**Hand-over after the customer visit: scrap and small-parts lifter**

The customer runs moulding presses with a granulator beside each. People now carry chips, regrind and small parts up to a feed hopper in buckets. He wants a floor-standing inclined belt conveyor to do it. Two other sites have the same layout, and we expect to sell 60 a year.

**What it must do**
- Lift about 1 m³/h, with up to 40 kg on the belt at once, and restart with that load after a stop.
- Take goods from an outlet 250 mm wide, whose lip is 480 mm above the floor.
- Drop them into a hopper whose rim is 1.4 m above the floor. The hopper's near wall stands 200 mm short of the falling point. Keep 100 mm clear above the rim.
- Leave the floor free for 400 mm back from the falling point, because the hopper's plinth is there.

**Where it stands**
- Floor space is 3.8 m long and 1.2 m wide, motor included.
- The floor is out of level by up to 30 mm.
- The shop hoist lifts 250 kg, and the conveyor goes in as one piece.
- The area is hosed down. Hot parts can warm the sides to 60 °C.
- People push against the head when they clear the hopper: 300 N sideways at 1.9 m must not tip it.
- Supply is 400 V three-phase from a five-pin 16 A socket.

**Safety and upkeep**
- EN 619 applies. He wants an emergency stop towards each end.
- The belt must be changed on site without taking the frame apart.

**Money**
He will pay about 7,500 euro. That leaves us 3,800 euro for material, bought parts and labour. There is no budget for large tools.

The designer's answer:

**What the hopper and the floor leave open**

The hopper sets the height. Whatever carries the returning belt hangs below the head, and it must pass 100 mm over a 1.4 m rim. With return wheels reaching 239 mm below the belt's top corner, that corner must be at least 1.74 m up. I set it at 1.81 m.

The floor length then sets the angle. The level ends take about 0.8 m. At 25° even the lowest head that clears the rim makes the conveyor 3.9 m long, which is too much. At 45° it is much shorter, but the wedge of goods that a 55 mm cleat holds shrinks by a third. I take 30°, with a rise of 3.03 m and an overall length of 3.42 m.

**Cleats that leave room for wheels**

A smooth belt won't hold loose parts at 30°, so the belt carries cleats. The path has a hollow bend at the knee, where tension lifts the belt off its bed, and the return run hangs cleats down. Both places need something to bear on the belt's outer face. Cleats across the full width would leave no room for that.

So the belt is 500 mm wide and the cleats 300 mm, with a bare margin of 100 mm each side. The 250 mm outlet drops within the cleats' width. Return wheels 70 mm wide bear on 65 mm of each margin and pass 34 mm from the cleats.

There are 32 cleats at 227 mm pitch, each with two cheeks. That is 1,920 a year, enough for a simple two-plate mould. They are TPU, as the belt is polyurethane and they are welded to it.

**Holding the belt down at the knee**

A belt pulled with 1,200 N and turned through 30° lifts with 2 × 1,200 × sin 15° = 620 N. Two 40 mm steel wheels a side take about 155 N each. An HDPE shoe shrouds them, and an edge guide keeps the belt from wandering out from under them.

**Drive at the foot**

A drive at the head would pull the loaded run directly, but it puts the gearmotor at head height beside the hopper. I put it at the foot, 236 mm above the floor, and accept that the pull travels round the head idler.

Lifting 40 kg takes 40 × 9.81 × sin 30° = 196 N. I allow 260 N for sliding, an estimate. At the drum that is 456 N × 0.0615 m = 28 Nm and about 112 W. A 0.37 kW motor with ratio 36 turns the drum at 38 rpm, so the belt runs at 0.245 m/s, and the gear is rated at 85 Nm. It sits in line with the drum, which the 1.2 m width allows. Its backstop holds a stopped load.

The drum is a welded steel shell with NBR lagging, 120 mm over the rubber. With 1,200 N in each run and a friction of 0.35 (estimated), it passes 1,200 N, or 72 Nm at the rubber's 60 mm radius. At that friction it slips in a jam before the gear reaches its rating; from about 0.43 it would not, so the friction must be measured before release. The drum's far bearing sits in a ring with its own two bolts, so the drum stays in place when the gear comes off.

**Head idler and take-up**

If someone tightens the belt until the drum passes the full 85 Nm, the tight run reaches about 2,100 N and the idler carries 4,200 N. That bends its axle and tilts the bearings. With 2,100 N acting 26 mm inside each support, a 32 mm axle tilts about 4 arcminutes over its thick part; a 24 mm one would tilt 13, above the 10 I allow. All three rollers use this axle, in C45, with 6204 sealed bearings in steel hubs.

Two M10 screws move the idler's aluminium blocks in windows in the nose plates: 20 mm back to close the lacing and 45 mm forward for stretch.

**A frame without tools**

Aluminium profile would bolt together quickly, but the 3,800 euro aim speaks for laser-cut and folded sheet, which needs no dies of its own and, where it is cut from galvanised stock, no later coating. The two rails are 3 mm galvanised sheet, 100 mm deep and 536 mm apart, with six folded cross members inside the belt loop. For 2,000 N spread over the 2.0 m between stands, each rail sees 250 Nm; its web alone has 5,000 mm³, so 50 MPa. Folding asks for holes clear of the bends and blanks under 3 m.

Guides that carry welded posts are plain steel, hot-dip galvanised afterwards. Their lower edge is 2 mm above the belt. Behind it an HDPE strip closes the gap to 1.5 mm. At 60 °C the strip's end screws move about 9.5 mm; their slots allow 10.8 mm.

**Legs that lean towards the head**

Upright legs under the same rail bolts would leave the idler's axis 1.13 m beyond the feet. Leaning them 27° towards the head cuts that to 0.55 m and still leaves the plinth its floor. They splay 4° sideways and are braced with two diagonals. Legs and sleeves are stock square tube, sawn, drilled, welded in a jig and galvanised. Each foot slides in its sleeve and is pinned at one of three holes 20 mm apart, with shims for the rest. Jacking screws would be finer but cost more.

**What we buy**

Belt with hinged lacing, gearmotor, bearings, rubber torque bushes, switch and plug unit, stop stations, cable clips, cable bushes and fasteners.

**Order of assembly**

1. Weld and galvanise stands and guides; weld, grind and lag the drum; press up rollers and wheels.
2. Bolt rails to cross members; add nose plates, nose roller, idler and take-up.
3. Fit the far side plate, knee plate and gear ring, then knee roller, drum, infeed bed, tie bar and nip bar; close with the near plates.
4. Add tall stand and controls, with the cable that crosses between the rails, then rise bed and guides with the hold-down wheels.
5. Draw in the open belt and pin its lacing.
6. Fit return wheels, pan, short stand and gearmotor; wire, tension and track.

**Check against the brief**

- 1 m³/h: to be tested. It needs 0.26 litres a cleat; the pocket between blade and cheeks holds about 0.35, if it fills.
- 40 kg and loaded restart: met by calculation, 28 Nm against 72 at the drum and 85 at the gear. The friction values need a test.
- Outlet: met. The infeed rims are 430 mm up, 470 with the feet fully out.
- Hopper: met, 172 mm above the rim.
- Free floor: met, 447 mm at worst.
- Floor space: met, 3.42 × 1.09 m.
- 250 kg: about 219 kg estimated without the infeed's hood and the guard under the rise, to be weighed with them.
- Uneven floor: met, 35 mm at the leaning legs and 40 mm at the short ones.
- Sideways push: met. 570 Nm tips against at least 680 Nm from the estimated weight.
- Hosing: to be tested. Motor and controls are at least IP55 and the frame is zinc-coated or painted, but the bearings' seals must prove themselves.
- 60 °C: met, by the strip's slots.
- Supply: met, with a 400 V motor and a five-pin 16 A inlet (3P+N+E).
- Belt change: met. With the take-up back, the shortest belt closes with about 17 mm to spare.
- Emergency stops: missed at the infeed. The head has one on each side, 1.6 m above the floor: with the motor side's alone, someone at the near rail would have to reach 0.6 m across the belt. The near one is wired through the other, by a cable that crosses between the rails, under the bed. The starter's stop, 0.76 m up, is on the motor side and 1.2 m along from the drum. Before release, one more stop station must join the same circuit at the infeed, within reach from both sides. It belongs on the hood, so its place and its cable have to be worked out with that.
- EN 619: missed. Nip guards stand within 4.5 mm. The cleats pass the tie bar at about 26 mm, which suits a finger but not the 100 mm a hand needs, and the infeed is open above. At the knee they run into the pan's open rear just as closely. Before release, a fixed, bolted hood must close the infeed round the outlet, down to the tie bar and some way up the rise, and a fixed guard under the rise must keep hands out of the pan's rear. Both have to be sized by the reach distances of ISO 13857, and they add some weight and cost. The model still lacks the hood, this guard and the infeed's stop station.
- Cost: not costed. Material, bought parts and labour have to be priced against the 3,800 euro before release.
- Large tools: open. The frame needs none, but the cleats need a mould, and the brief has no budget for a large one. It must be quoted before release; if it costs too much, the cleats must be made from stock profile instead.

Trade-offs I accept: the cleat gap at the lacing is 342 mm. The closed guide mitres fix the angle at 30°. 
Two more points stay open. Round goods can roll back down the bare margins: the customer must say whether he has any, and if so the rise guides must move in towards the cleats. The belt may bow up 9 to 16 mm between the hold-down wheels, an estimate, and could rub the guides: its lift at their edge has to be worked out, and the edge raised at the knee if they touch; the first machine must show it.

design.py (build123d, millimetres) builds the pieces and their assembly, and ends with product, the parts list, where each made piece names the folder of its shop programs. Part 1 of 2:

FILE: design.py
"""Cleated incline belt conveyor: 500 mm belt, 3 m rise at 30 degrees, driven from the foot."""
from math import asin, atan2, cos, degrees, radians, tan

from build123d import *


# Side view: the origin is on the drum's axis, x runs with the belt, y is up, z points to the near side.
# On the rise, s runs along the belt's underside from the knee, and n stands square to it.
NEAR, FAR = SIDES = 1, -1
THIN, SHEET, PLATE, THICK, BACKING = 2, 3, 5, 8, 10  # sheet gauges; each is bent to a radius of one thickness
RIM_R, BED_R, HEAD_R = 6, 4, 10  # except on the rims of guides and beds and on the head plates, which are rounder
RIM = RIM_R + SHEET
M8, M10 = 9, 11  # clearance holes
PITCH, TAP_DRILL = {8: 1.25, 10: 1.5}, {8: 6.8, 10: 8.5}  # coarse threads
VENT = 12  # lets the zinc in and out of a weldment
NIP = 4.5  # between a nip guard and its belt or roller; EN 619 allows 5
SLOPE, RISE_L, INFEED_L, DRUM_HEIGHT = 30, 3030, 300, 236
INSIDE = 268  # from the middle to the rails
OUTSIDE = INSIDE + SHEET
LAPPED = OUTSIDE + PLATE

# Belt and cleats
BELT_W, BELT_T = 500, 3
STRETCH = 0.003  # as drawn the new belt is stretched by this, and pulls with 1200 N a run
BELT_OVER = 44  # it is ordered up to this much longer and never shorter, so that it is laced slack
CLEATS, CLEAT_PITCH = 32, 227
FIRST_CLEAT = 175  # from the top of the drum, where the one longer gap holds the splice
CLEAT_H, CLEAT_T, CLEAT_LEAN, CLEAT_BASE, CLEAT_TOP, CLEAT_FOOT, CHEEK_L = 55, 5, 25, 300, 260, 15, 50
CHEEK_LIFT = 12  # the cheeks' tips clear the belt where wheels bend it towards them

# Drum, rollers and wheels
DRUM_D, DRUM_L, CROWN, CROWN_L = 120, 510, 0.5, 100
SHELL_D, DRUM_WALL, DISC_AT, BOND = 110, 5, 235, 0.1  # the rest of the drum's diameter is rubber
SHAFT_D, JOURNAL_D, DRIVE_D, JOURNAL_END, DRIVE_END = 30, 20, 25, 300, 326
CENTRE, RELIEF_W, RELIEF_CUT = 4, 1.3, 0.4  # the centre hole, and the run-outs for the grinding wheel
DRIVE_SEAT = 257  # the far bearing floats in the gear ring, and the near one locates the shaft
KEY_W, KEY_H, KEY_L, KEYWAY, KEY_AT = 8, 7, 40, 4, 300  # DIN 6885 A
CAP_D, CAP_L, CAP_BORE, CAP_SKIRT, CAP_CHAMFER = 52, 19, 40, 2, 5
ROLLER_D, ROLLER_WALL, HUB_L, HUB_AT, HUB_BORE, AXLE_D = 100, 3, 18, 250, 40, 32
AXLE_CHAMFER = 2  # so that the axle's shoulder meets the bearing's inner ring only
TUBE_SEAT, HUB_OD = 95, 95.08  # each hub is pressed up to a shoulder in the bored tube
BEARING_D, _, BEARING_OD, BEARING_W = ROLLER_BEARING = 20, 28.6, 47, 14  # 6204-2RS
DRUM_BEARING, HOLD_BEARING = (DRIVE_D, 32, 47, 12), (12, 17.1, 28, 8)  # 6005-2RS and 6001-2RS
HUB_SEAT, HOLD_SEAT = BEARING_OD - 0.015, HOLD_BEARING[2] - 0.015  # M7 press fits; hubs and wheels are steel, and grow as their bearings do
HUB_BAND, HOLD_BAND, DRIVE_BAND = (-0.01, 0.015), (-0.006, 0.015), (0, 0.011)  # those seats' limits, and the shaft's under the drum's far bearing
CLIPS = {12: (11.5, 1), 20: (19, 1.2), 25: (23.9, 1.2)}  # DIN 471: shaft, groove and ring's thickness
CLIP_PLAY = 0.1
END_FLOAT = 0.5  # each side of a roller's bearings, for the scatter of welding
TAP_DEPTH, DRILL_DEPTH = 20, 26  # blind threads in shaft and bar ends
WHEEL_D, WHEEL_AT = 80, 254
WHEEL_W, STUB_L, STUB_HEX, GUARD_W, GUARD_TAIL, HANGER_W = 70, 89, 24, 95, 18, 56
HOLD_D, HOLD_W, HOLD_BORE, HOLD_AT = 40, 32, 23, 29  # two wheels a side hold the belt down, this far before and after the knee
HOLD_FLANGE, HOLD_HOLE = (16, 1.5), 8.5  # of their hollow axles
UNIT_BOLTS, UNIT_FLANGE, UNIT_RING = 90, 12, (2.3, 33.3)  # UCFL204: bolt spacing, flange, the inner ring's ends
SEAT_AT = INSIDE + UNIT_RING[0]

# Rails and what lies between them
RAIL_TOP, RAIL_BOTTOM, RAIL_FLANGE, RAIL_END, JOINT_X = 8, -92, 25, 2990, 336
MEMBERS, MEMBER_BOLTS, MEMBER_N = (200, 660, 1205, 1495, 2525, 2850), 90, -55
MEMBER_TAB, MEMBER_W = 130, 490
SPARE_BOLTS, RIM_BOLT_S = [(105, -45), (400, -45)], 240  # fixing points for a hopper, on the near rail and on the guides' rims
BED_START, BED_DEPTH, BED_LEAD_IN = 135, 32, (20, 12)  # the lead-in's angle and length
INFEED_BED, BED_BOLTS = (55, 105, 185), [(120, 20), (170, 20)]  # its front, its flanges' start, its rear

# Infeed
PLATE_FRONT, PLATE_BOTTOM, PLATE_TOP, PLATE_FLANGE, FLANGE_RUN = -142, -76, (84, 110), 42, (-80, 250)
WINDOW, SIGHT_SLOT = (-85, 30, 38), (214, 49, 52, 14)
CARRIER_BOLTS = [(x, y) for x in (-105, 80) for y in (-30, 30)]
FRONT_FLANGE, TIE_BAR = 24, 20
TIE_AT, PAN_FLOOR, PAN_HALF = (-150, -48), -147, 182  # 25 mm off the cleats' path, the finger's gap of ISO 13854; the pan is one plain trough
PAN_RUN, PAN_RAMP, PAN_LIP, PAN_EAR = (-60, 270, 330), (45, 118), (-45, 12), (70, 254)  # the floor's ends and the rim's; angles and lengths
PAN_BOLTS, NIP_BAR_AT = (100, 220), (39, NIP + TIE_BAR / 2 - DRUM_D)  # the bar fills the knee roller's nip
GEAR_R, GEAR_FLANGE, SHAFT_HOLE = 92, 10, 50
GEAR_BOLTS = [(x, y) for x in (-69, 69) for y in (-40, 40)]
RING_SPAN, RING_DROP, RING_EAR = 240, 46, 24  # the gear ring's own bolts lie beside the gear, and hold the drum when that is off
RING_BOLTS = [(way * RING_SPAN / 2, -RING_DROP) for way in (-1, 1)]
OUTPUT_D, OUTPUT_L = 45, 60
BUSH_D, GEAR_GAP = 18, 2  # the gear rides on the shaft, clear of the plate, and rubber bushes take its torque
COLLAR_D, COLLAR = 55, (20, 34)
MOTOR_RPM, GEAR_RATIO = 1370, 36  # 38 rpm at the drum: the belt runs at 0.245 m/s

# Controls, on the far rail: the starter is 0.74 m above the floor and the second stop 1.6 m; a third stop is opposite the second
STARTER_S, STARTER_BOX, STOP_S, STOP_BOX, BOX_EAR, BUTTON_X = 980, (160, 90, 85), 2690, (68, 68, 53), 14, 38
MOTOR_GLAND, *STOP_GLANDS = (65, 108, 190), (-54, -22, 25), (-54, 22, 25)  # the glands' mouths
STARTER_GLANDS = {"motor": (-100, -28, 40), "earth": (-100, 28, 40), "stop": (100, -28, 40)}
EARTH_AT, LUG_T, LUG_L = (770, -66), 0.8, 16  # the terminal is DIN 46234
MOTOR_CLIPS, STOP_CLIPS, PLATE_CLIP = (540, 310), (1350, 1700, 2060, 2400), (200, -30)
CABLE_D, CLIP_EYE, CLIP_LEGS = 9, (0, -18, 7), 2  # DIN 3016
CROSSING, CABLE_BUSH = (2435, MEMBER_N), (15, 20, 2)  # where the third stop's cable passes the rails; the bush's hole, rim and lip

# Nose, about the corner of the belt's path
NOSE_L, NOSE_TOP, NOSE_BOTTOM, NOSE_FLANGE, NOSE_FOLD, IDLER_X = 310, 5, -130, 36, 20, 180
BLOCK, BLOCK_H, BLOCK_T, BLOCK_R, BLOCK_PLAY = (-60, 60), 66, 32, 12, 0.4
BLOCK_RIM, SOCKET_D, BLOCK_FLOOR, COUNTERBORE, BLOCK_THREAD = 80, 20.5, 6, 18, 25
TAKE_UP, SCREW_AT, SCREW_L = (-20, 45), 293, 110
RIM_PLAY = 1.5  # lets one screw lead the other by 9 mm, to steer the belt
RIM_FRONT, RIM_BACK = BLOCK[0] + TAKE_UP[0] - TAKE_UP[1], -RIM_PLAY - SHEET
NOSE_BOLTS, NOSE_BOLT_AT = (50, 160), 294

# Guides
GUIDE_AT, GUIDE_FLANGE, GUIDE_LIP, GUIDE_GAP = 215, 40, 17, 5  # each guide covers 35 mm of the belt's margin
GUIDE_H = {"infeed": 134, "rise": 104, "nose": 88}
GUIDE_FRONT, GUIDE_END = -108, 205
BEHIND = GUIDE_AT + SHEET
POSTS, POST_W, POST_N = (230, 700, 1455, 1825, 2470, 2925), 44, -19
POST_BOLT_X, POST_EYE, POST_PLAY = 27, 15, 0.2  # each guide is set on shims over the belt, 3.5 mm each way, and then clamped
SHOE_BOLT, SPACER_D, SPACER_HOLE = (75, 78), HOLD_BEARING[0], 12.2
SHOE_T, SHOE_R, POCKET_PLAY, SHOE_RUN = 35, 7, 2, (50, 160, 215)  # the run gives its front, and where the edge guide dips beside the belt
HOOD = [(322, 130), (256, 112), (238, GEAR_R)]  # the shoe's top over the wheels
EDGE_T = INSIDE - BEHIND - SHOE_T
STRIP_W, STRIP_H, STRIP_N, STRIP_RUN, PILOT = 25, 18, 4.5, (142, 2985), 3.5
STRIP_SCREWS = [STRIP_RUN[0] + 24 + 232 * i for i in range(13)]
STRIP_HOLE, SHOE_SLOT = 5.5, 15  # the strip's middle screw has a round hole, and is its one fixed point
SLOT_STEP, STRIP_GAP = 3.5, 12
STIFFENER_D, STIFFENER_WALL, STIFFENER_N, STIFFENER_RUN = 25, 1.5, 36, (65, 2985)

# Stands; the tall one is measured along its legs from the foot plates
SLEEVE, LEG, BRACE, WALL, TUBE_R = 50, 44, 40, 2, 3  # precision tube; the sleeves' inner seam is scarfed, and lies on the bolts' side
SLACK = (SLEEVE - LEG) / 2 - WALL  # a bolt pins each tube in its sleeve; on the tall stand a second presses it across this
FOOT_W, FOOT_STEPS, WELD_NUT_H = 120, (0, 20, 40), 6.5
SHORT_X, SHORT_Y, SHORT_SLEEVE, SHORT_PIN = -15, 283, (55, 152), 82
SHORT_BAR = 30  # a lighter tube that lies under the pan, clear of the cleats
CAP_BOLTS, FLANGE_BOLT_AT = (-52, 52), 291
HEAD_S, LEAN, SPLAY, TONGUE, TONGUE_DROP = 1880, 27, 4, (70, 110), 4
HEAD_BOLTS = [(-62, 35), (10, 42), (72, 46)]
LOW_SLEEVE, LEG_START, FOOT_TOP, FOOT_PIN, FOOT_CLAMP, TALL_BAR = (85, 245), 220, 215, 110, 165, 175
TOP_SLEEVE, TOP_PIN, TOP_CLAMP, TOP_GAP = 150, 18, 55, 10  # the bolts are measured from the sleeve's mouth
LEG_DRAINS, BRACE_DRAIN = (232, 485), 90  # bolts close the holes through which the zinc runs out
PATCH, PATCH_AT = (70, 32), 52  # under the upper brace, from its top end
BRACES = {"upper": (625, 53), "lower": (555, 124)}  # where each leaves the far leg, and its angle


def tan_(angle):
    return tan(radians(angle))


def turned(x, y, angle):
    return Vector(x, y).rotate(Axis.Z, angle)


DRUM_R, ROLLER_R, WHEEL_R, HOLD_R = DRUM_D / 2, ROLLER_D / 2, WHEEL_D / 2, HOLD_D / 2
KNEE = Vector(INFEED_L, DRUM_R)


def rise(s, n):
    return KNEE + turned(s, n, SLOPE)


CORNER = rise(RISE_L, 0)
HOLD_WHEELS = [KNEE + Vector(-HOLD_AT, BELT_T + HOLD_R), rise(HOLD_AT, BELT_T + HOLD_R)]
SHOE_BOLTS = [SHOE_BOLT, *HOLD_WHEELS]
KNEE_POST_X = HOLD_WHEELS[1].X - POST_BOLT_X
KNEE_ROLLER = rise(-(DRUM_D - ROLLER_R) * tan_(SLOPE / 2), ROLLER_R - DRUM_D)
NOSE_ROLLER = Vector(ROLLER_R * tan_(SLOPE / 2), -ROLLER_R)
CREST = NOSE_ROLLER + turned(0, ROLLER_R + GUIDE_GAP, SLOPE / 2)  # where the guides' lower edges meet
IDLER = Vector(IDLER_X, -ROLLER_R)
WHEEL_N = -DRUM_D - BELT_T - WHEEL_R
STAND_WHEEL, NOSE_WHEEL = Vector(-70, WHEEL_N - RAIL_BOTTOM + 4), turned(-115, WHEEL_N, SLOPE)  # the first lifts the belt a little
KNEE_BOLTS, RAIL_BOLTS = [(283, 42), (273, -54)], [(52, -16), (52, -74)]
MEMBER_HOLES = [(s + way * MEMBER_BOLTS / 2, MEMBER_N) for s in MEMBERS for way in (-1, 1)]
POST_HOLE = Vector(POST_BOLT_X, POST_N / cos(radians(SLOPE)) + POST_BOLT_X * tan_(SLOPE))
POST_HOLES = [Vector(s, 0) + POST_HOLE.rotate(Axis.Z, -SLOPE) for s in POSTS]
STARTER_BOLTS, STOP_BOLTS = ([(s + way * (box[0] / 2 + BOX_EAR), MEMBER_N) for way in (-1, 1)]
                             for s, box in ((STARTER_S, STARTER_BOX), (STOP_S, STOP_BOX)))
CLIP_BOLTS = [(s, MEMBER_N) for s in MOTOR_CLIPS + STOP_CLIPS]
STRIP_MID = STRIP_N + STRIP_H / 2
SHOE_SCREW = (95, STRIP_MID)
GUIDE_SCREWS = [SHOE_SCREW] + [(s, STRIP_MID) for s in STRIP_SCREWS]
MITRE_X = KNEE.X + (GUIDE_H["infeed"] - GUIDE_H["rise"] / cos(radians(SLOPE))) / tan_(SLOPE)
NOSE_MITRE = Vector((GUIDE_H["nose"] - GUIDE_H["rise"] / cos(radians(SLOPE))) / tan_(SLOPE), GUIDE_H["nose"])

# Frames in the product
INFEED = Pos(0, 0, DRUM_HEIGHT) * Rot(90, 0, 0)
RISE = INFEED * Pos(KNEE) * Rot(0, 0, SLOPE)
NOSE = INFEED * Pos(CORNER)
HEAD = RISE * Pos(HEAD_S, RAIL_BOTTOM)
STAND = Pos(HEAD.position) * Rot(0, -LEAN, 0)
LEG_TOP = Vector(OUTSIDE + THICK + HEAD_R, -TONGUE_DROP) + turned(SLEEVE / 2 - SLACK - HEAD_R, 0, SPLAY)
LEG_L = ((HEAD.position.Z - THICK) / cos(radians(LEAN)) + LEG_TOP.Y) / cos(radians(SPLAY))
LEG_FOOT = LEG_TOP + turned(0, -LEG_L, SPLAY)
TOP_MOUTH = LEG_L - TOP_SLEEVE - TONGUE_DROP
LOW = (Align.CENTER, Align.CENTER, Align.MIN)


def on(frame, point, across, side):
    """A place on one side of the conveyor, with z pointing outward."""
    return frame * Pos(*point) * Pos(0, 0, side * across) * Rot(0 if side == NEAR else 180, 0, 0)


def leg(side, along=0):
    """A place on a tall leg's axis, with z up the leg and x pointing outward."""
    return STAND * Pos(0, -side * LEG_FOOT.X, LEG_FOOT.Y) * Rot(0, 0, -side * 90) * Rot(0, -SPLAY, 0) * Pos(0, 0, along)


def short_leg(side, height=0):
    return Pos(SHORT_X, -side * SHORT_Y, height) * Rot(0, 0, -side * 90)


def hand(part, side):
    return part if side == NEAR else mirror(part, Plane.XY)


def blank(t, corners, holes=(), radius=0):
    """A flat piece of sheet; holes are pairs of a diameter and its places."""
    with BuildPart() as sheet:
        with BuildSketch() as flat:
            Polygon(*corners, align=None)
            if radius:
                fillet(flat.vertices(), radius)
            for d, places in holes:
                with Locations(*places):
                    Circle(d / 2, mode=Mode.SUBTRACT)
        extrude(amount=t, dir=(0, 0, 1))
    return sheet.part


def flange(start, end, t, *legs, radius=None):
    """Folds on the edge of a sheet that lies left of start-end; a leg is an angle (up is +) and a straight length."""
    edge = Vector(end) - Vector(start)
    with BuildPart() as fold:
        with BuildSketch(Plane(start, x_dir=edge.cross(Vector(0, 0, 1)), z_dir=-edge)):
            with BuildLine():
                tip, way = Vector(0, t / 2), Vector(1, 0)
                for angle, length in legs:
                    bend = JernArc(tip, way, (radius or t) + t / 2, angle)
                    way = bend % 1
                    tip = Line(bend @ 1, bend @ 1 + way * length) @ 1
            trace(line_width=t)
        extrude(amount=-edge.length)
    return fold.part


def bore(d, places, along=(0, 0, 1), length=20):
    """Cylinders to take away, centred on the places."""
    return [Plane(place, z_dir=along) * Cylinder(d / 2, length, mode=Mode.PRIVATE) for place in places]


def lathe(*points):
    """A round piece about z, from the (diameter, z) corners of its section."""
    with BuildPart() as piece:
        with BuildSketch(Plane.XZ):
            Polygon(*[(d / 2, z) for d, z in points], align=None)
        revolve(axis=Axis.Z)
    return piece.part


def ring(inside, outside, start, end):
    return lathe((inside, start), (outside, start), (outside, end), (inside, end))


def square_tube(size, length, mitres=(0, 0), bevel=0, holes=(), drains=(), vents=()):
    """Square tube along z. Mitres slope along x, the first end's bevel along y; bolt holes are in the +x wall, drains opposite."""
    with BuildPart() as tube:
        with BuildSketch(Plane.XY.offset(-2 * size)):
            RectangleRounded(size, size, TUBE_R)
            RectangleRounded(size - 2 * WALL, size - 2 * WALL, TUBE_R - WALL, mode=Mode.SUBTRACT)
        extrude(amount=length + 4 * size)
        split(bisect_by=Plane((0, 0, 0), z_dir=(-tan_(mitres[0]), -tan_(bevel), 1)))
        split(bisect_by=Plane((0, 0, length), z_dir=(tan_(mitres[1]), 0, -1)))
        for place in [(size / 2, 0, z) for z in holes] + [(-size / 2, 0, z) for z in drains]:
            add(bore(M8, [place], (1, 0, 0)), mode=Mode.SUBTRACT)
        for z in vents:
            add(bore(VENT, [(0, -size / 2, z)], (0, 1, 0)), mode=Mode.SUBTRACT)
    return tube.part


# ---- Frame

def make_rail(side):
    foot = RAIL_BOTTOM + 2 * SHEET
    start = [(JOINT_X + 1 - KNEE.X) / cos(radians(SLOPE)) + n * tan_(SLOPE) for n in (foot, RAIL_TOP)]
    holes = [(M8, MEMBER_HOLES + POST_HOLES), (M10, RAIL_BOLTS + [(HEAD_S + s, RAIL_BOTTOM + n) for s, n in HEAD_BOLTS])]
    holes.append((M8, STOP_BOLTS + (SPARE_BOLTS if side == NEAR else [*STARTER_BOLTS, *CLIP_BOLTS, EARTH_AT])))
    holes.append((CABLE_BUSH[0], [CROSSING]))
    with BuildPart() as rail:
        add(blank(SHEET, [(start[0], foot), (RAIL_END, foot), (RAIL_END, RAIL_TOP), (start[1], RAIL_TOP)], holes))
        add(flange((start[1], foot), (RAIL_END - 30, foot), SHEET, (-90, RAIL_FLANGE - 2 * SHEET)))
    return hand(rail.part, side)


def make_cross_member():
    """A channel under the bed with a tab at each end."""
    half, end, r = MEMBER_W / 2, INSIDE - 2 * THIN, 2 * THIN
    low, waist, top = RAIL_BOTTOM + SHEET + r, -BED_DEPTH - 6, -THIN - r
    right = [(end, low), (end, waist), (half, waist), (half, top)]
    with BuildPart() as member:
        add(blank(THIN, right + [(-x, y) for x, y in reversed(right)], [(M8, [(0, MEMBER_N - CLIP_EYE[1])])]))  # the hole takes a cable clip
        for a, b in (((half, top), (-half, top)), ((-half, low), (half, low))):
            add(flange(a, b, THIN, (90, RAIL_FLANGE - r)))
        for a, b in (((end, low), (end, waist)), ((-end, waist), (-end, low))):
            add(flange(a, b, THIN, (90, MEMBER_TAB - r)))
        holes = [(0, MEMBER_N, (MEMBER_TAB + way * MEMBER_BOLTS) / 2) for way in (-1, 1)]
        add(bore(M8, holes, (1, 0, 0), 2 * OUTSIDE), mode=Mode.SUBTRACT)
    return member.part


def tray(front, start, end, half, depth, holes):
    """A slider bed, lying on its back; its front dips to lead the belt on, and its flanges run from start to end."""
    edge, lip = half - BED_R - THIN, BELT_W / 2 + 2
    with BuildPart() as bed:
        add(blank(THIN, [(front, -edge), (end, -edge), (end, edge), (front, edge)]))
        for a, b in (((start, -edge), (end, -edge)), ((end, edge), (start, edge))):
            add(flange(a, b, THIN, (90, depth - BED_R - THIN), radius=BED_R))
        add(flange((front, lip), (front, -lip), THIN, BED_LEAD_IN, radius=BED_R))
        add(bore(M8, [(x, 0, z) for x, z in holes], (0, 1, 0), 2 * OUTSIDE), mode=Mode.SUBTRACT)
    return bed.part


def make_rise_bed():
    return tray(BED_START, BED_START + 10, RAIL_END, INSIDE - PLATE - POST_PLAY, BED_DEPTH, [(p.X, -p.Y) for p in POST_HOLES])


def make_infeed_bed():
    return tray(*INFEED_BED, INSIDE, DRUM_R - 5, [(x, DRUM_R - y) for x, y in BED_BOLTS])

def make_side_plate(side):
    """The near plate has the bearing's window; the far one is rounded to the gear's flange."""
    foot, front, ear = PLATE_BOTTOM + 2 * SHEET, PLATE_FRONT + 2 * SHEET, Vector(TIE_AT) + Vector(-14, 14)
    rear = [ear, (ear.X, foot), (JOINT_X, foot), (JOINT_X, PLATE_TOP[1] - 12), (JOINT_X - 8, PLATE_TOP[1])]
    with BuildPart() as plate:
        with BuildSketch():
            if side == NEAR:
                Polygon(*rear, (front, PLATE_TOP[0]), (front, ear.Y), align=None)
                with Locations((WINDOW[0], 0)):
                    Rectangle(WINDOW[1] - WINDOW[0], 2 * WINDOW[2], align=(Align.MIN, Align.CENTER), mode=Mode.SUBTRACT)
                with Locations((WINDOW[1], 0)):
                    Circle(WINDOW[2], mode=Mode.SUBTRACT)
            else:
                Circle(GEAR_R)
                split(bisect_by=Plane((0, foot), z_dir=(0, 1, 0)))
                Polygon(*rear, (0, GEAR_R), (0, ear.Y), align=None)
                Circle(SHAFT_HOLE / 2, mode=Mode.SUBTRACT)
            with Locations(SIGHT_SLOT[:2]):
                RectangleRounded(*SIGHT_SLOT[2:], 2, mode=Mode.SUBTRACT)
            with Locations(TIE_AT, *BED_BOLTS, *SHOE_BOLTS, *(CARRIER_BOLTS if side == NEAR else [*GEAR_BOLTS, *RING_BOLTS, PLATE_CLIP])):
                Circle(M8 / 2, mode=Mode.SUBTRACT)
            with Locations(*KNEE_BOLTS):
                Circle(M10 / 2, mode=Mode.SUBTRACT)
            with Locations(KNEE_ROLLER):
                Circle(SOCKET_D / 2, mode=Mode.SUBTRACT)
        extrude(amount=SHEET, dir=(0, 0, 1))
        add(flange((FLANGE_RUN[0], foot), (FLANGE_RUN[1], foot), SHEET, (90, PLATE_FLANGE - 2 * SHEET)))
        if side == NEAR:
            add(flange((front, PLATE_TOP[0]), (front, ear.Y + SHEET), SHEET, (-90, FRONT_FLANGE - 2 * SHEET)))
        add(bore(M8, [(x, PLATE_BOTTOM, FLANGE_BOLT_AT - INSIDE) for x in CAP_BOLTS + PAN_BOLTS], (0, 1, 0)), mode=Mode.SUBTRACT)
    return hand(plate.part, side)

def make_knee_plate(side):
    """Reaches down past the return run, and so covers the knee roller's nip from the side."""
    front, low = FLANGE_RUN[1] + 8, -DRUM_D - 2 * BELT_T
    end = rise(72, low), rise(72, 4)
    with BuildPart() as plate:
        add(blank(PLATE, [(front, -72), rise(-46, low), *end, (JOINT_X, 76), (KNEE.X, 58), (front, 58)],
                  [(M10, [*KNEE_BOLTS, *[rise(*p) for p in RAIL_BOLTS], KNEE_ROLLER]), (M8, [rise(*NIP_BAR_AT)])]))
        add(flange(*end, PLATE, (90, 14)))
    return hand(plate.part, side)


def make_nose_plate(side):
    top, foot, tip = NOSE_TOP - 2 * PLATE, NOSE_BOTTOM + 2 * PLATE, NOSE_L - 2 * PLATE
    lap = MEMBERS[-1] - RISE_L - MEMBER_TAB / 2
    lug = [(tip, IDLER.Y - 50), (tip, IDLER.Y + 40)]  # spans the window
    window = (IDLER_X + BLOCK[0] + TAKE_UP[0], IDLER_X + BLOCK[1] + TAKE_UP[1])
    half = HANGER_W / 2
    hanger = [NOSE_WHEEL + turned(s, n, SLOPE) for s, n in ((-half, RAIL_BOTTOM - WHEEL_N), (-half, 4), (-10, -16), (10, -16), (half, 4), (half, 42))]
    outline = [turned(lap, RAIL_BOTTOM, SLOPE), *hanger, (40, foot), (tip - 22, foot), *lug, (tip - 8, top), (-21, top), turned(lap, RAIL_TOP, SLOPE)]
    laps = [turned(s - RISE_L, n, SLOPE) for s, n in MEMBER_HOLES[-2:] + [(POST_HOLES[-1].X, POST_N)]]
    with BuildPart() as plate:
        add(blank(PLATE, outline, [(M8, laps), (M10, [NOSE_ROLLER, NOSE_WHEEL])]))
        with BuildSketch():
            with Locations((sum(window) / 2, IDLER.Y)):
                RectangleRounded(window[1] - window[0], BLOCK_H, BLOCK_R)
        extrude(amount=PLATE, mode=Mode.SUBTRACT)
        add(flange((tip - 8, top), (NOSE_FOLD, top), PLATE, (90, NOSE_FLANGE - 2 * PLATE)))
        add(flange((40, foot), (tip - 22, foot), PLATE, (90, NOSE_FLANGE - 2 * PLATE)))
        add(flange(*lug, PLATE, (90, NOSE_FLANGE - 2 * PLATE)))
        add(bore(M8, [(x, NOSE_TOP, NOSE_BOLT_AT - OUTSIDE) for x in NOSE_BOLTS], (0, 1, 0), 2 * PLATE + 2), mode=Mode.SUBTRACT)
        add(bore(M10, [(NOSE_L, IDLER.Y, SCREW_AT - OUTSIDE)], (1, 0, 0)), mode=Mode.SUBTRACT)
    return hand(plate.part, side)


def make_bearing_carrier():
    return blank(BACKING, [(-120, -45), (95, -45), (95, 45), (-120, 45)], radius=6,
                 holes=[(8, CARRIER_BOLTS), (10, [(-UNIT_BOLTS / 2, 0), (UNIT_BOLTS / 2, 0)]), (SHAFT_D + 6, [(0, 0)])])


def make_gear_ring(stock=0):
    """Houses the drum's far bearing in an H7 bore, and takes the gear's bolts; its two ears are bolted to the side plate."""
    with BuildPart() as plate:
        with BuildSketch():
            Circle(GEAR_R)
            Rectangle(3 * GEAR_R, DRUM_D - 8, mode=Mode.INTERSECT)  # clears the shoe and the bed
            with Locations((0, -RING_DROP)):
                SlotCenterToCenter(RING_SPAN, RING_EAR)
            Circle(DRUM_BEARING[2] / 2 - stock, mode=Mode.SUBTRACT)
            with Locations(*GEAR_BOLTS, *RING_BOLTS):
                Circle(8 / 2, mode=Mode.SUBTRACT)  # M8
        extrude(amount=BACKING)
    return plate.part


def square_bar(half):
    with BuildPart() as bar:
        Box(TIE_BAR, TIE_BAR, 2 * half)
        with Locations(*[Plane(face) for face in bar.faces().filter_by(Axis.Z)]):
            CounterBoreHole(TAP_DRILL[8] / 2, 8 / 2, TAP_DEPTH, DRILL_DEPTH)  # M8
    return bar.part


def make_tie_bar():
    return square_bar(INSIDE)


def make_nip_bar():
    return square_bar(OUTSIDE)


def make_pan():
    """Shuts the cleats in from the knee to the tie bar, where they come out upward; it is drawn on its floor."""
    front, rear, end = PAN_RUN
    half, foot, top = PAN_HALF - 2 * THIN, 2 * THIN, PLATE_BOTTOM - PAN_FLOOR - 2 * THIN
    rim = [(end, top), (front - (top - foot) / tan_(PAN_RAMP[0]), top)]
    with BuildPart() as pan:
        with Locations(Plane.XZ.offset(PAN_HALF - THIN)):
            add(blank(THIN, [(front, foot), (rear, foot), *rim]))
            add(flange(*rim, THIN, (90, INSIDE + PLATE_FLANGE - PAN_HALF - THIN)))
        add(flange((front, -half), (rear, -half), THIN, (90, 1)))
        for x, beyond in ((PAN_EAR[0], Align.MAX), (FLANGE_RUN[1], Align.MIN)):  # clears the short stand and the knee plate
            with Locations((x, -PAN_EAR[1], top)):
                Box(end, PAN_HALF, top, align=(beyond, Align.MAX, Align.CENTER), mode=Mode.SUBTRACT)
        add(bore(M8, [(x, -FLANGE_BOLT_AT, top) for x in PAN_BOLTS]), mode=Mode.SUBTRACT)
        mirror(about=Plane.XZ)
        add(blank(THIN, [(front, -half), (rear, -half), (rear, half), (front, half)]))
        add(flange((front, half - THIN), (front, THIN - half), THIN, PAN_RAMP))
        add(flange((rear, THIN - half), (rear, half - THIN), THIN, PAN_LIP))
    return pan.part


def make_wheel_guard():
    """Closes a return wheel's nip from the front and both sides; the belt comes from +x, and the wheel's bolt clamps it."""
    top, front = WHEEL_R - NIP, WHEEL_R + NIP - THIN
    web = [(front, -GUARD_TAIL), (front, top)]
    cheek = [*web, (-4, top), (-GUARD_TAIL, GUARD_TAIL), (-GUARD_TAIL, -8), (-8, -GUARD_TAIL)]
    with BuildPart() as guard:
        with Locations((0, 0, 0), (0, 0, GUARD_W - THIN)):
            add(blank(THIN, cheek, [(M10, [(0, 0)])]))
        add(flange(*web, THIN, (90, GUARD_W - 4 * THIN), (90, 1)))
    return guard.part


# ---- Guides

def knee_line(n):
    """The two corners of the belt's path at the hold-down wheels, n above its underside."""
    back = HOLD_AT - (BELT_T + HOLD_R - n) * tan_(SLOPE / 4)
    return [KNEE + Vector(-back, n), rise(back, n)]


def guide_foot(x):
    """The s of the guides' lower edge on the rise, at x."""
    return (x - KNEE.X) / cos(radians(SLOPE)) + GUIDE_GAP * tan_(SLOPE)


def lipped(start, end):
    return flange(start, end, SHEET, (90, GUIDE_FLANGE - 2 * RIM), (90, GUIDE_LIP - RIM), radius=RIM_R)


def make_infeed_guide(side):
    top, end = DRUM_R + GUIDE_H["infeed"] - RIM, MITRE_X - 0.3
    rim = [(end, top), (GUIDE_FRONT, top)]
    with BuildPart() as wall:
        add(blank(SHEET, [(GUIDE_FRONT, DRUM_R + GUIDE_GAP), *knee_line(GUIDE_GAP), rise(guide_foot(end), GUIDE_GAP), *rim], [(M8, SHOE_BOLTS)]))
        add(lipped(*rim))
    return hand(wall.part, side)


def make_rise_guide(side):
    top, low = GUIDE_H["rise"] - RIM, Vector(guide_foot(MITRE_X + 0.3), GUIDE_GAP)
    start = Vector(low.X + (top - low.Y) * tan_(SLOPE), top)
    crest, mitre = (Vector(RISE_L - 1, 0) + point.rotate(Axis.Z, -SLOPE) for point in (CREST, NOSE_MITRE))
    end, middle = Vector(mitre.X, top), len(STRIP_SCREWS) // 2
    with BuildPart() as wall:
        with BuildSketch():
            Polygon(low, (RISE_L - NOSE_ROLLER.X, GUIDE_GAP), crest, end, start, align=None)
            with Locations(SHOE_SCREW):
                SlotOverall(SHOE_SLOT, STRIP_HOLE, mode=Mode.SUBTRACT)
            with Locations((STRIP_SCREWS[middle], STRIP_MID)):
                Circle(STRIP_HOLE / 2, mode=Mode.SUBTRACT)
            for i in range(1, middle + 1):
                with Locations(*[(STRIP_SCREWS[middle + way * i], STRIP_MID) for way in (-1, 1)]):
                    SlotOverall(STRIP_HOLE + i * SLOT_STEP, STRIP_HOLE, mode=Mode.SUBTRACT)
        extrude(amount=SHEET)
        add(lipped(end - Vector(3, 0), start + Vector(6, 0)))
        add(bore(M8, [(RIM_BOLT_S, GUIDE_H["rise"], GUIDE_FLANGE / 2)], (0, 1, 0)), mode=Mode.SUBTRACT)
    return hand(wall.part, side)


def make_nose_guide(side):
    top, foot, start = GUIDE_H["nose"] - RIM, NOSE_TOP + 2 * SHEET, NOSE_MITRE.X + RIM * tan_(SLOPE)
    with BuildPart() as wall:
        toe = [CREST, (NOSE_ROLLER.X, GUIDE_GAP), (NOSE_FOLD - SHEET, GUIDE_GAP), (NOSE_FOLD - SHEET, foot)]  # follows the belt over the roller
        add(blank(SHEET, [*toe, (GUIDE_END, foot), (GUIDE_END, top), (start, top)]))
        add(lipped((GUIDE_END, top), (start + 1, top)))
        add(flange((NOSE_FOLD, foot), (GUIDE_END, foot), SHEET, (90, OUTSIDE + NOSE_FLANGE - GUIDE_AT - 2 * SHEET)))
        add(bore(M8, [(x, NOSE_TOP, NOSE_BOLT_AT - GUIDE_AT) for x in NOSE_BOLTS], (0, 1, 0)), mode=Mode.SUBTRACT)
    return hand(wall.part, side)


def post(hole, eye, web, slope, across):
    """An angle: its web is welded to the guide, and its leg is bolted to the frame."""
    edge = [(2 * PLATE, web[1]), (2 * PLATE, web[0])]
    heel = [(x, hole.Y - 10 - eye / 2 + (x - hole.X) * tan_(slope)) for x in (2 * PLATE, POST_W)]
    with BuildPart() as angle:
        add(blank(PLATE, [*heel, (POST_W, web[1] + (POST_W - 2 * PLATE) * tan_(slope)), edge[0]], [(eye, [hole])]))
        add(flange(*edge, PLATE, (-90, across - BEHIND - PLATE)))
    return angle.part


def make_post(side):
    web = [n / cos(radians(SLOPE)) for n in (STIFFENER_N + STIFFENER_D / 2 + 4, GUIDE_H["rise"] - GUIDE_LIP - 1)]
    return hand(post(POST_HOLE, POST_EYE, web, SLOPE, INSIDE - PLATE), side)


def make_knee_post(side):
    web = (HOOD[0][1] - 6, DRUM_R + GUIDE_H["infeed"] - GUIDE_LIP - 1)
    return hand(post(Vector(POST_BOLT_X, HOLD_WHEELS[1].Y), M8, web, 0, OUTSIDE), side)


def make_stiffener():
    return ring(STIFFENER_D - 2 * STIFFENER_WALL, STIFFENER_D, *STIFFENER_RUN)


def make_wear_strip():
    with BuildPart() as strip:
        with BuildSketch(Plane.YZ.offset(STRIP_RUN[0])):
            Rectangle(STRIP_H, STRIP_W, align=(Align.CENTER, Align.MIN))
        extrude(amount=STRIP_RUN[1] - STRIP_RUN[0])
        add(bore(PILOT, [(s, 0, 0) for s in STRIP_SCREWS], length=2 * STRIP_W), mode=Mode.SUBTRACT)
    return strip.part


def knee_block(thickness, sole, holes):
    """A plate between the infeed guide and the side plate; its sole follows the knee at n = sole."""
    end, top, back = STRIP_RUN[0] - STRIP_GAP, STRIP_N + STRIP_H, STIFFENER_RUN[0] - 5
    dip = [(SHOE_RUN[2], DRUM_R + sole), *knee_line(sole), rise(end - 23, sole)]
    with BuildPart() as block:
        add(blank(thickness, [*[(x, DRUM_R + STRIP_N) for x in SHOE_RUN[:2]], *dip, rise(end, STRIP_N), rise(end, top),
                              rise(back, top), rise(back, top + HOLD_R), *HOOD, (SHOE_RUN[0], GEAR_R)], holes))
        fillet([block.edges().filter_by(Axis.Z).sort_by_distance(corner)[0] for corner in (rise(back, top), HOOD[-1])], SHOE_R)
    return block.part


def make_shoe():
    """Seals the guide's foot and shrouds the hold-down wheels, clear of the belt."""
    r, (first, second) = HOLD_R + POCKET_PLAY, HOLD_WHEELS
    with BuildPart() as shoe:
        add(knee_block(SHOE_T, STRIP_N, [(SPACER_HOLE, [SHOE_BOLT]), (PILOT, [rise(*SHOE_SCREW)])]))
        with BuildSketch(), Locations(Pos((first + second) / 2) * Rot(0, 0, SLOPE / 2) * Pos(0, -r)):
            RectangleRounded((second - first).length + 2 * r, 4 * r, r)
        extrude(amount=SHOE_T, mode=Mode.SUBTRACT)
    return shoe.part


def make_edge_guide():
    """Stands beside the belt's edge, so that the margin can't wander out from under the other side's wheels."""
    return knee_block(EDGE_T, -BELT_T, [(SPACER_HOLE, SHOE_BOLTS)])


def make_spacer():
    """Takes the screw's force through the shoe and the edge guide."""
    return ring(M8, SPACER_D, BEHIND, INSIDE)


# ---- Drum, rollers and take-up

def groove(d, start):
    """The section of a circlip's groove on a shaft of diameter d."""
    bottom, end = CLIPS[d][0], start + CLIPS[d][1] + CLIP_PLAY
    return [(d, start), (bottom, start), (bottom, end), (d, end)]


def make_drum_shell():
    return ring(SHELL_D - 2 * DRUM_WALL, SHELL_D, -DRUM_L / 2, DRUM_L / 2)


def make_drum_lagging():
    """Rubber, for grip; it is bonded to the welded drum and then crowned true to the journals."""
    half = [(SHELL_D + BOND, DRUM_L / 2), (DRUM_D - 2 * CROWN, DRUM_L / 2), (DRUM_D, DRUM_L / 2 - CROWN_L)]
    return lathe(*half, *[(d, -z) for d, z in reversed(half)])


def make_drum_disc():
    with BuildPart() as disc:
        with BuildSketch():
            Circle(SHELL_D / 2 - DRUM_WALL - 0.2)
            Circle(SHAFT_D / 2 + 0.2, mode=Mode.SUBTRACT)
            with Locations((0, SHELL_D / 2 - 22)):
                Circle(VENT / 2, mode=Mode.SUBTRACT)
        extrude(amount=THICK)
    return disc.part


def make_drum_shaft():
    """Both journals are ground between centres after the drum is welded."""
    def end(d, shoulder, tip, *clip):
        relief = [(d - RELIEF_CUT, shoulder), (d - RELIEF_CUT, shoulder + RELIEF_W), (d, shoulder + RELIEF_W)]
        return [(SHAFT_D, shoulder), *relief, *clip, (d, tip - 1), (d - 2, tip)]

    far = end(DRIVE_D, DRIVE_SEAT, DRIVE_END, *groove(DRIVE_D, DRIVE_SEAT + DRUM_BEARING[3]))
    centre = [(2 * CENTRE * tan_(30), DRIVE_END), (0, DRIVE_END - CENTRE)]
    with BuildPart() as shaft:
        add(lathe(*[(d, -z) for d, z in reversed(far + centre)], *end(JOURNAL_D, SEAT_AT, JOURNAL_END), (0, JOURNAL_END)))
        with Locations((0, 0, JOURNAL_END)):
            CounterBoreHole(TAP_DRILL[10] / 2, 10 / 2, TAP_DEPTH, DRILL_DEPTH)  # M10
        with BuildSketch(Plane.YZ.offset(DRIVE_D / 2 - KEYWAY)):
            with Locations((0, -KEY_AT)):
                SlotOverall(KEY_L, KEY_W, rotation=90)
        extrude(amount=KEY_H, mode=Mode.SUBTRACT)
    return shaft.part


def make_shaft_cap():
    """Draws the shaft's shoulder against the bearing; its skirt ends short of the bearing's set screws."""
    return lathe((CAP_BORE, 0), (CAP_D, 0), (CAP_D, CAP_L - CAP_CHAMFER), (CAP_D - 2 * CAP_CHAMFER, CAP_L),
                 (M10, CAP_L), (M10, CAP_SKIRT), (CAP_BORE, CAP_SKIRT))


def make_roller_tube():
    end, shoulder = DRUM_L / 2, HUB_AT - HUB_L
    half = [(ROLLER_D - 2 * ROLLER_WALL, shoulder), (TUBE_SEAT, shoulder), (TUBE_SEAT, end - 0.5), (TUBE_SEAT + 1, end), (ROLLER_D, end)]
    return lathe(*half, *[(d, -z) for d, z in reversed(half)])


def seat(d, size, depth, inside):
    """The section of a wheel's end at z = 0, from its bore through the bearing's seat to its rim."""
    return [(inside, -depth), (size, -depth), (size, -0.5), (size + 1, 0), (d - 2, 0), (d, -1)]


def make_roller_hub():
    return lathe(*seat(HUB_OD, HUB_SEAT, BEARING_W, HUB_BORE), (HUB_OD, 1 - HUB_L), (HUB_OD - 2, -HUB_L), (HUB_BORE, -HUB_L))


def wheel(width, end):
    """A wheel with a bearing in each end."""
    return lathe(*end, *[(d, -width - z) for d, z in reversed(end)])


def make_return_wheel():
    return wheel(WHEEL_W, seat(WHEEL_D, HUB_SEAT, BEARING_W, HUB_BORE))


def make_hold_down_wheel():
    return wheel(HOLD_W, seat(HOLD_D, HOLD_SEAT, HOLD_BEARING[3], HOLD_BORE))

def make_hold_down_axle():
    """A screw clamps it between the guide and the side plate."""
    (rim, shoulder), end = HOLD_FLANGE, INSIDE - BEHIND
    return lathe((HOLD_HOLE, 0), (rim, 0), (rim, shoulder), (SPACER_D, shoulder), *groove(SPACER_D, shoulder + HOLD_W),
                 (SPACER_D, end - 0.3), (SPACER_D - 0.6, end), (HOLD_HOLE, end))


def journal(shoulder, end, span):
    """The section of an axle's end: bearing seat, circlip groove and chamfer."""
    return [(BEARING_D, shoulder), *groove(BEARING_D, shoulder + span), (BEARING_D, end - 1), (BEARING_D - 2, end), (0, end)]


def make_roller_axle():
    shoulder = HUB_AT - BEARING_W - END_FLOAT
    half = [(AXLE_D, shoulder - AXLE_CHAMFER), (AXLE_D - 2 * AXLE_CHAMFER, shoulder), *journal(shoulder, OUTSIDE, BEARING_W + 2 * END_FLOAT)]
    with BuildPart() as axle:
        add(lathe(*half, *[(d, -z) for d, z in reversed(half)]))
        with Locations(Pos(0, 0, OUTSIDE), Pos(0, 0, -OUTSIDE) * Rot(180, 0, 0)):
            CounterBoreHole(TAP_DRILL[10] / 2, 10 / 2, TAP_DEPTH, DRILL_DEPTH)  # M10
    return axle.part


STUB_SHOULDER = OUTSIDE - THIN - WHEEL_AT


def make_wheel_stub():
    """Its hexagon takes a spanner while the bolt is tightened."""
    with BuildPart() as stub:
        with BuildSketch():
            RegularPolygon(STUB_HEX / 2, 6, major_radius=False)
        extrude(amount=STUB_SHOULDER)
        add(lathe((0, STUB_SHOULDER), *journal(STUB_SHOULDER, STUB_L, WHEEL_W)))
        with Locations(Rot(180, 0, 0)):
            CounterBoreHole(TAP_DRILL[10] / 2, 10 / 2, TAP_DEPTH, DRILL_DEPTH)  # M10
    return stub.part

def make_take_up_block():
    """Slides in the nose plate's window; the rim behind the plate keeps it in, and keeps fingers from the idler."""
    length, middle, height = BLOCK[1] - BLOCK[0], sum(BLOCK) / 2, BLOCK_H - BLOCK_PLAY
    with BuildPart() as block:
        with BuildSketch(Plane.YZ.offset(BLOCK[0])) as section:
            Rectangle(height, BLOCK_T, align=(Align.CENTER, Align.MIN))
            fillet(section.vertices().group_by(Axis.Y)[-1], BLOCK_R)
        extrude(amount=length)
        with BuildSketch():
            with Locations((middle, 0)):
                RectangleRounded(length, height, BLOCK_R)
        extrude(amount=BLOCK_T, mode=Mode.INTERSECT)
        extrude(block.faces().sort_by(Axis.Z)[0], amount=RIM_PLAY)
        with Locations(((RIM_FRONT + BLOCK[1]) / 2, 0, RIM_BACK)):
            Box(BLOCK[1] - RIM_FRONT, BLOCK_RIM, SHEET, align=LOW)
        with Locations(Pos(0, 0, RIM_BACK) * Rot(180, 0, 0)):
            Hole(SOCKET_D / 2, -RIM_BACK)
        with Locations((0, 0, BLOCK_T)):
            CounterBoreHole(M10 / 2, COUNTERBORE / 2, BLOCK_T - BLOCK_FLOOR)
        with Locations(Pos(BLOCK[0], 0, SCREW_AT - OUTSIDE) * Rot(0, -90, 0)):
            CounterBoreHole(10 / 2, M10 / 2, length - BLOCK_THREAD, length)  # M10 at the far end
    return block.part


# ---- Belt

def belt_runs(n):
    """The belt's straight runs, n outside its inner face, starting on top of the drum."""
    wheels = [(Vector(), DRUM_R), *[(centre, -HOLD_R - BELT_T) for centre in HOLD_WHEELS], (CORNER + NOSE_ROLLER, ROLLER_R),
              (CORNER + IDLER, ROLLER_R), (CORNER + NOSE_WHEEL, -WHEEL_R - BELT_T),
              (rise(HEAD_S + STAND_WHEEL.X, RAIL_BOTTOM + STAND_WHEEL.Y), -WHEEL_R - BELT_T), (KNEE_ROLLER, ROLLER_R)]
    runs = []
    for (a, ra), (b, rb) in zip(wheels, wheels[1:] + wheels[:1]):
        heading = degrees(atan2((b - a).Y, (b - a).X) + asin((rb - ra) / (b - a).length))
        runs.append(Edge.make_line(a + turned(0, ra + n, heading), b + turned(0, rb + n, heading)))
    return runs


def belt_line(n):
    runs = belt_runs(n)
    bends = [Edge.make_tangent_arc(run @ 1, run % 1, after @ 0) for run, after in zip(runs, runs[1:] + runs[:1])]
    return Wire([edge for pair in zip(runs, bends) for edge in pair])


def make_belt():
    with BuildPart() as belt:
        with BuildSketch():
            add(Face(belt_line(BELT_T), [belt_line(0)]))
        extrude(amount=BELT_W / 2, both=True)
    return belt.part


def make_cleat():
    """A blade that leans uphill, with a foot and two cheeks; it is drawn with the blade's back on z = 0."""
    tall = CLEAT_H / cos(radians(CLEAT_LEAN))
    toe = turned(0, CLEAT_FOOT, -CLEAT_LEAN)
    tip = turned(CHEEK_LIFT, CHEEK_L, -CLEAT_LEAN)
    back = [(0, 0), (tall, 0), (tall - 0.1, CLEAT_T)]
    blade = [*back, (toe.X + 2, CLEAT_T), toe + Vector(1.5, 0), toe]
    cheek = [*back, tip + Vector(2, 0), tip, toe]
    face = [(-CLEAT_BASE / 2, 0), (CLEAT_BASE / 2, 0), (CLEAT_TOP / 2, tall), (-CLEAT_TOP / 2, tall)]
    with BuildPart() as cleat:
        with BuildSketch(Plane.YZ):
            Polygon(*cheek, align=None)
        extrude(amount=CLEAT_BASE, both=True)
        with BuildSketch():
            Polygon(*[(x - CLEAT_T * x / abs(x), y) for x, y in face], align=None)
        extrude(amount=CHEEK_L, taper=-1, mode=Mode.SUBTRACT)
        with BuildSketch(Plane.YZ):
            Polygon(*blade, align=None)
        extrude(amount=CLEAT_BASE, both=True)
        with BuildSketch():
            Polygon(*face, align=None)
        extrude(amount=CHEEK_L, taper=1, mode=Mode.INTERSECT)
        with BuildSketch():  # ribs frame the back
            with Locations((0, 5)):
                Rectangle(CLEAT_BASE - 10, 3)
            with Locations((0, tall / 2 + 1)), GridLocations(CLEAT_TOP - 20, 0, 2, 1):
                Rectangle(3, tall - 6)
        extrude(amount=-1.5)
    return cleat.part


def cleat_places():
    line = belt_line(BELT_T)
    spots = [(FIRST_CLEAT + i * CLEAT_PITCH) / line.length for i in range(CLEATS)]
    seats = [INFEED * Pos(line @ u) * Rot(0, 0, degrees(atan2((line % u).Y, (line % u).X))) for u in spots]
    return [seat * Pos(-CLEAT_FOOT / 2, 0) * Rot(0, 0, -CLEAT_LEAN) * Rot(0, 90, 0) for seat in seats]


# ---- Stands

def make_foot_plate():
    half = FOOT_W / 2
    return blank(THICK, [(-half, -half), (half, -half), (half, half), (-half, half)], [(VENT, [(0, 0)]), (M10, [(half - 18, half - 18)])], 12)


def make_short_sleeve():
    return square_tube(SLEEVE, SHORT_SLEEVE[1] - SHORT_SLEEVE[0], holes=[SHORT_PIN - SHORT_SLEEVE[0]])


def make_short_leg():
    return square_tube(LEG, SHORT_SLEEVE[1] - THICK - 4, holes=[SHORT_PIN - THICK + step for step in FOOT_STEPS])


def make_short_crossbar():
    length = 2 * SHORT_Y - SLEEVE
    return square_tube(SHORT_BAR, length, vents=(25, length - 25))


def make_sleeve_cap():
    x, y = CAP_BOLTS[1] + 14, SLEEVE / 2 + 2
    holes = [(8, [(x, SHORT_Y - FLANGE_BOLT_AT) for x in CAP_BOLTS]), (VENT, [(SHORT_X, 0)])]  # M8
    return blank(THICK, [(-x, -y), (x, -y), (x, y), (-x, y)], holes, 6)


def make_head_plate(side):
    """Bolts to the rail; the leg's sleeve is welded along its tongue, which takes the stand's moment on edge, and its lobe carries a return wheel."""
    root = [turned(way * TONGUE[0] / 2, -TONGUE_DROP, LEAN - SLOPE) for way in (-1, 1)]
    lobe = [STAND_WHEEL + Vector(p) for p in ((-16, -10), (-8, -16), (8, -16), (16, -10), (16, 56), (24, 70))]
    with BuildPart() as plate:
        add(blank(THICK, [*lobe, *root, (90, 30), (90, 76), (-10, 76), (-40, 54), (STAND_WHEEL.X - 16, 54)], [(M10, [*HEAD_BOLTS, STAND_WHEEL])]))
        add(flange(*root, THICK, (SPLAY, TONGUE[1]), radius=HEAD_R))
    return hand(plate.part, side)


def make_top_sleeve():
    return square_tube(SLEEVE, TOP_SLEEVE, holes=(TOP_PIN, TOP_CLAMP))


def make_tall_leg():
    return square_tube(LEG, LEG_L - TOP_GAP - LEG_START, holes=[TOP_MOUTH + TOP_PIN - LEG_START], drains=[z - LEG_START for z in LEG_DRAINS])


def make_low_sleeve():
    start, end = LOW_SLEEVE
    return square_tube(SLEEVE, end - start, holes=[FOOT_PIN - start, FOOT_CLAMP - start], drains=[LEG_DRAINS[0] - start])


def make_foot_tube(side):
    bevel = degrees(atan2(tan_(LEAN), cos(radians(SPLAY))))
    return square_tube(LEG, FOOT_TOP, (-SPLAY, 0), -side * bevel, [FOOT_PIN + step for step in FOOT_STEPS])


def between(along, size):
    """Where the far leg's inner face lies in the stand's plane."""
    return LEG_FOOT + turned(-size / (2 * cos(radians(SPLAY))), 0, 0) + turned(0, along, SPLAY)


BAR_END = between(TALL_BAR, SLEEVE - 2 * SLACK)


def brace_place(start, angle):
    return STAND * Pos(0, start.X, start.Y) * Rot(angle, 0, 0) * Rot(0, 0, 90)


def make_tall_crossbar():
    length = 2 * BAR_END.X
    return square_tube(BRACE, length, (SPLAY, -SPLAY), vents=(25, length - 25))


def brace_cut(which):
    """A brace's length and its two mitres."""
    along, angle = BRACES[which]
    start, way = between(along, LEG), turned(0, 1, angle)
    if which == "upper":
        length, face = 2 * start.X / (way.Y * tan_(SPLAY) - way.X), 90 - SPLAY
    else:
        length, face = (BAR_END.Y + BRACE / 2 - start.Y) / way.Y, 180
    return length, (90 + SPLAY - angle, face - angle)


def make_brace(which):
    length, mitres = brace_cut(which)
    return square_tube(BRACE, length, mitres, drains=[BRACE_DRAIN] if which == "upper" else [], vents=(45, length - 55))


def make_brace_patch():
    x, y = PATCH[0] / 2, PATCH[1] / 2
    return blank(SHEET, [(-x, -y), (x, -y), (x, y), (-x, y)], radius=4)


# ---- Bought parts

def make_gearmotor():
    """In-line gear with a hollow output, frame 71 motor and terminal box below."""
    with BuildPart() as motor:
        with BuildSketch():
            Circle(GEAR_R)
            Rectangle(3 * GEAR_R, 124, mode=Mode.INTERSECT)
            with Locations(*GEAR_BOLTS):
                Circle(BUSH_D / 2, mode=Mode.SUBTRACT)
        extrude(amount=GEAR_FLANGE)
        add(lathe((0, 0), (136, 0), (136, 66), (122, 70), (122, 80), (150, 82), (150, 98), (140, 100), (140, 128), (152, 130), (152, 146),
                  (138, 150), (138, 172), (120, 172), (120, 270), (144, 270), (144, 345), (138, 359), (120, 365), (0, 365)))
        with BuildSketch(Plane.XY.offset(172)), PolarLocations(64, 36):
            Rectangle(12, 3)
        extrude(amount=98)  # fins
        with BuildSketch(Plane.XY.offset(365)):
            for r in range(54, 10, -12):
                Circle(r)
                Circle(r - 6, mode=Mode.SUBTRACT)
        extrude(amount=-4, mode=Mode.SUBTRACT)  # air grille
        with BuildSketch(Plane.XZ.offset(-55)), Locations((0, 175)):
            RectangleRounded(94, 170, 10)
        extrude(amount=-65)  # terminal box
        add(bore(20, [Vector(MOTOR_GLAND) - Vector(10, 0)], (1, 0, 0)))
        Cylinder(OUTPUT_D / 2 + 0.05, OUTPUT_L, align=LOW, mode=Mode.SUBTRACT)
        add(ring(0, COLLAR_D + 0.1, COLLAR[0] - 0.05, COLLAR[1] + 0.05), mode=Mode.SUBTRACT)
    return motor.part


def make_gearmotor_output():
    with BuildPart() as hub:
        add(ring(DRIVE_D, OUTPUT_D, 0, OUTPUT_L))
        add(ring(DRIVE_D, COLLAR_D, *COLLAR))
        Box(DRIVE_D / 2 + 3.3, KEY_W, OUTPUT_L, align=(Align.MIN, Align.CENTER, Align.MIN), mode=Mode.SUBTRACT)
    return hub.part


def make_torque_bush():
    """Rubber between two steel sleeves; the bolt clamps the longer, inner one."""
    with BuildPart() as bush:
        add(ring(8.2, 13, -GEAR_GAP, GEAR_FLANGE + GEAR_GAP))
        add(ring(13, BUSH_D, 0, GEAR_FLANGE))
    return bush.part


def control_box(length, width, depth, glands):
    """A switch box with two ears, and cable glands in its ends."""
    with BuildPart() as box:
        with BuildSketch():
            RectangleRounded(length, width, 6)
        extrude(amount=depth)
        Box(length + 4 * BOX_EAR, 22, PLATE, align=LOW)
        add(bore(M8, [(way * (length / 2 + BOX_EAR), 0, 0) for way in (-1, 1)]), mode=Mode.SUBTRACT)
        add(bore(16, [(x - 15 * x / abs(x), y, z) for x, y, z in glands], (1, 0, 0), 30))
    return box.part


def make_starter():
    with BuildPart() as starter:
        add(control_box(*STARTER_BOX, STARTER_GLANDS.values()))
        with Locations((-BUTTON_X, 0, STARTER_BOX[2])):  # start button
            add(lathe((0, 0), (30, 0), (30, 8), (22, 8), (22, 11), (0, 11)))
    return starter.part


def make_stop_station():
    return control_box(*STOP_BOX, STOP_GLANDS)


def make_stop_button():
    return lathe((0, 0), (22, 0), (22, 15), (40, 15), (40, 23), (30, 28), (0, 28))


def make_mains_inlet():
    """IEC 60309-2, 16 A 3P+N+E."""
    with BuildPart() as inlet:
        add(lathe((0, 0), (56, 0), (56, 43), (51, 43), (51, 6), (0, 6)))
        with PolarLocations(13.25, 5):
            Cylinder(2.5, 42, align=LOW)
    return inlet.part


def make_cable_clip():
    with BuildPart() as clip:
        with BuildSketch(), Locations((0, CLIP_EYE[1])):
            Rectangle(20, 10 - CLIP_EYE[1], align=(Align.CENTER, Align.MIN))
        extrude(amount=CLIP_LEGS)
        Hole(8.4 / 2)
        add(bore(2 * CLIP_EYE[2] - 1, [CLIP_EYE], (1, 0, 0)))
        add(bore(CABLE_D, [CLIP_EYE], (1, 0, 0)), mode=Mode.SUBTRACT)
    return clip.part


def make_cable_bush():
    """Keeps the cable off the edge of the rail's hole; z = 0 is the rail's inner face."""
    (hole, rim, lip), inside = CABLE_BUSH, CABLE_D + 1
    return lathe((inside, -lip), (hole, -lip), (hole, SHEET), (rim, SHEET), (rim, SHEET + lip), (inside, SHEET + lip))
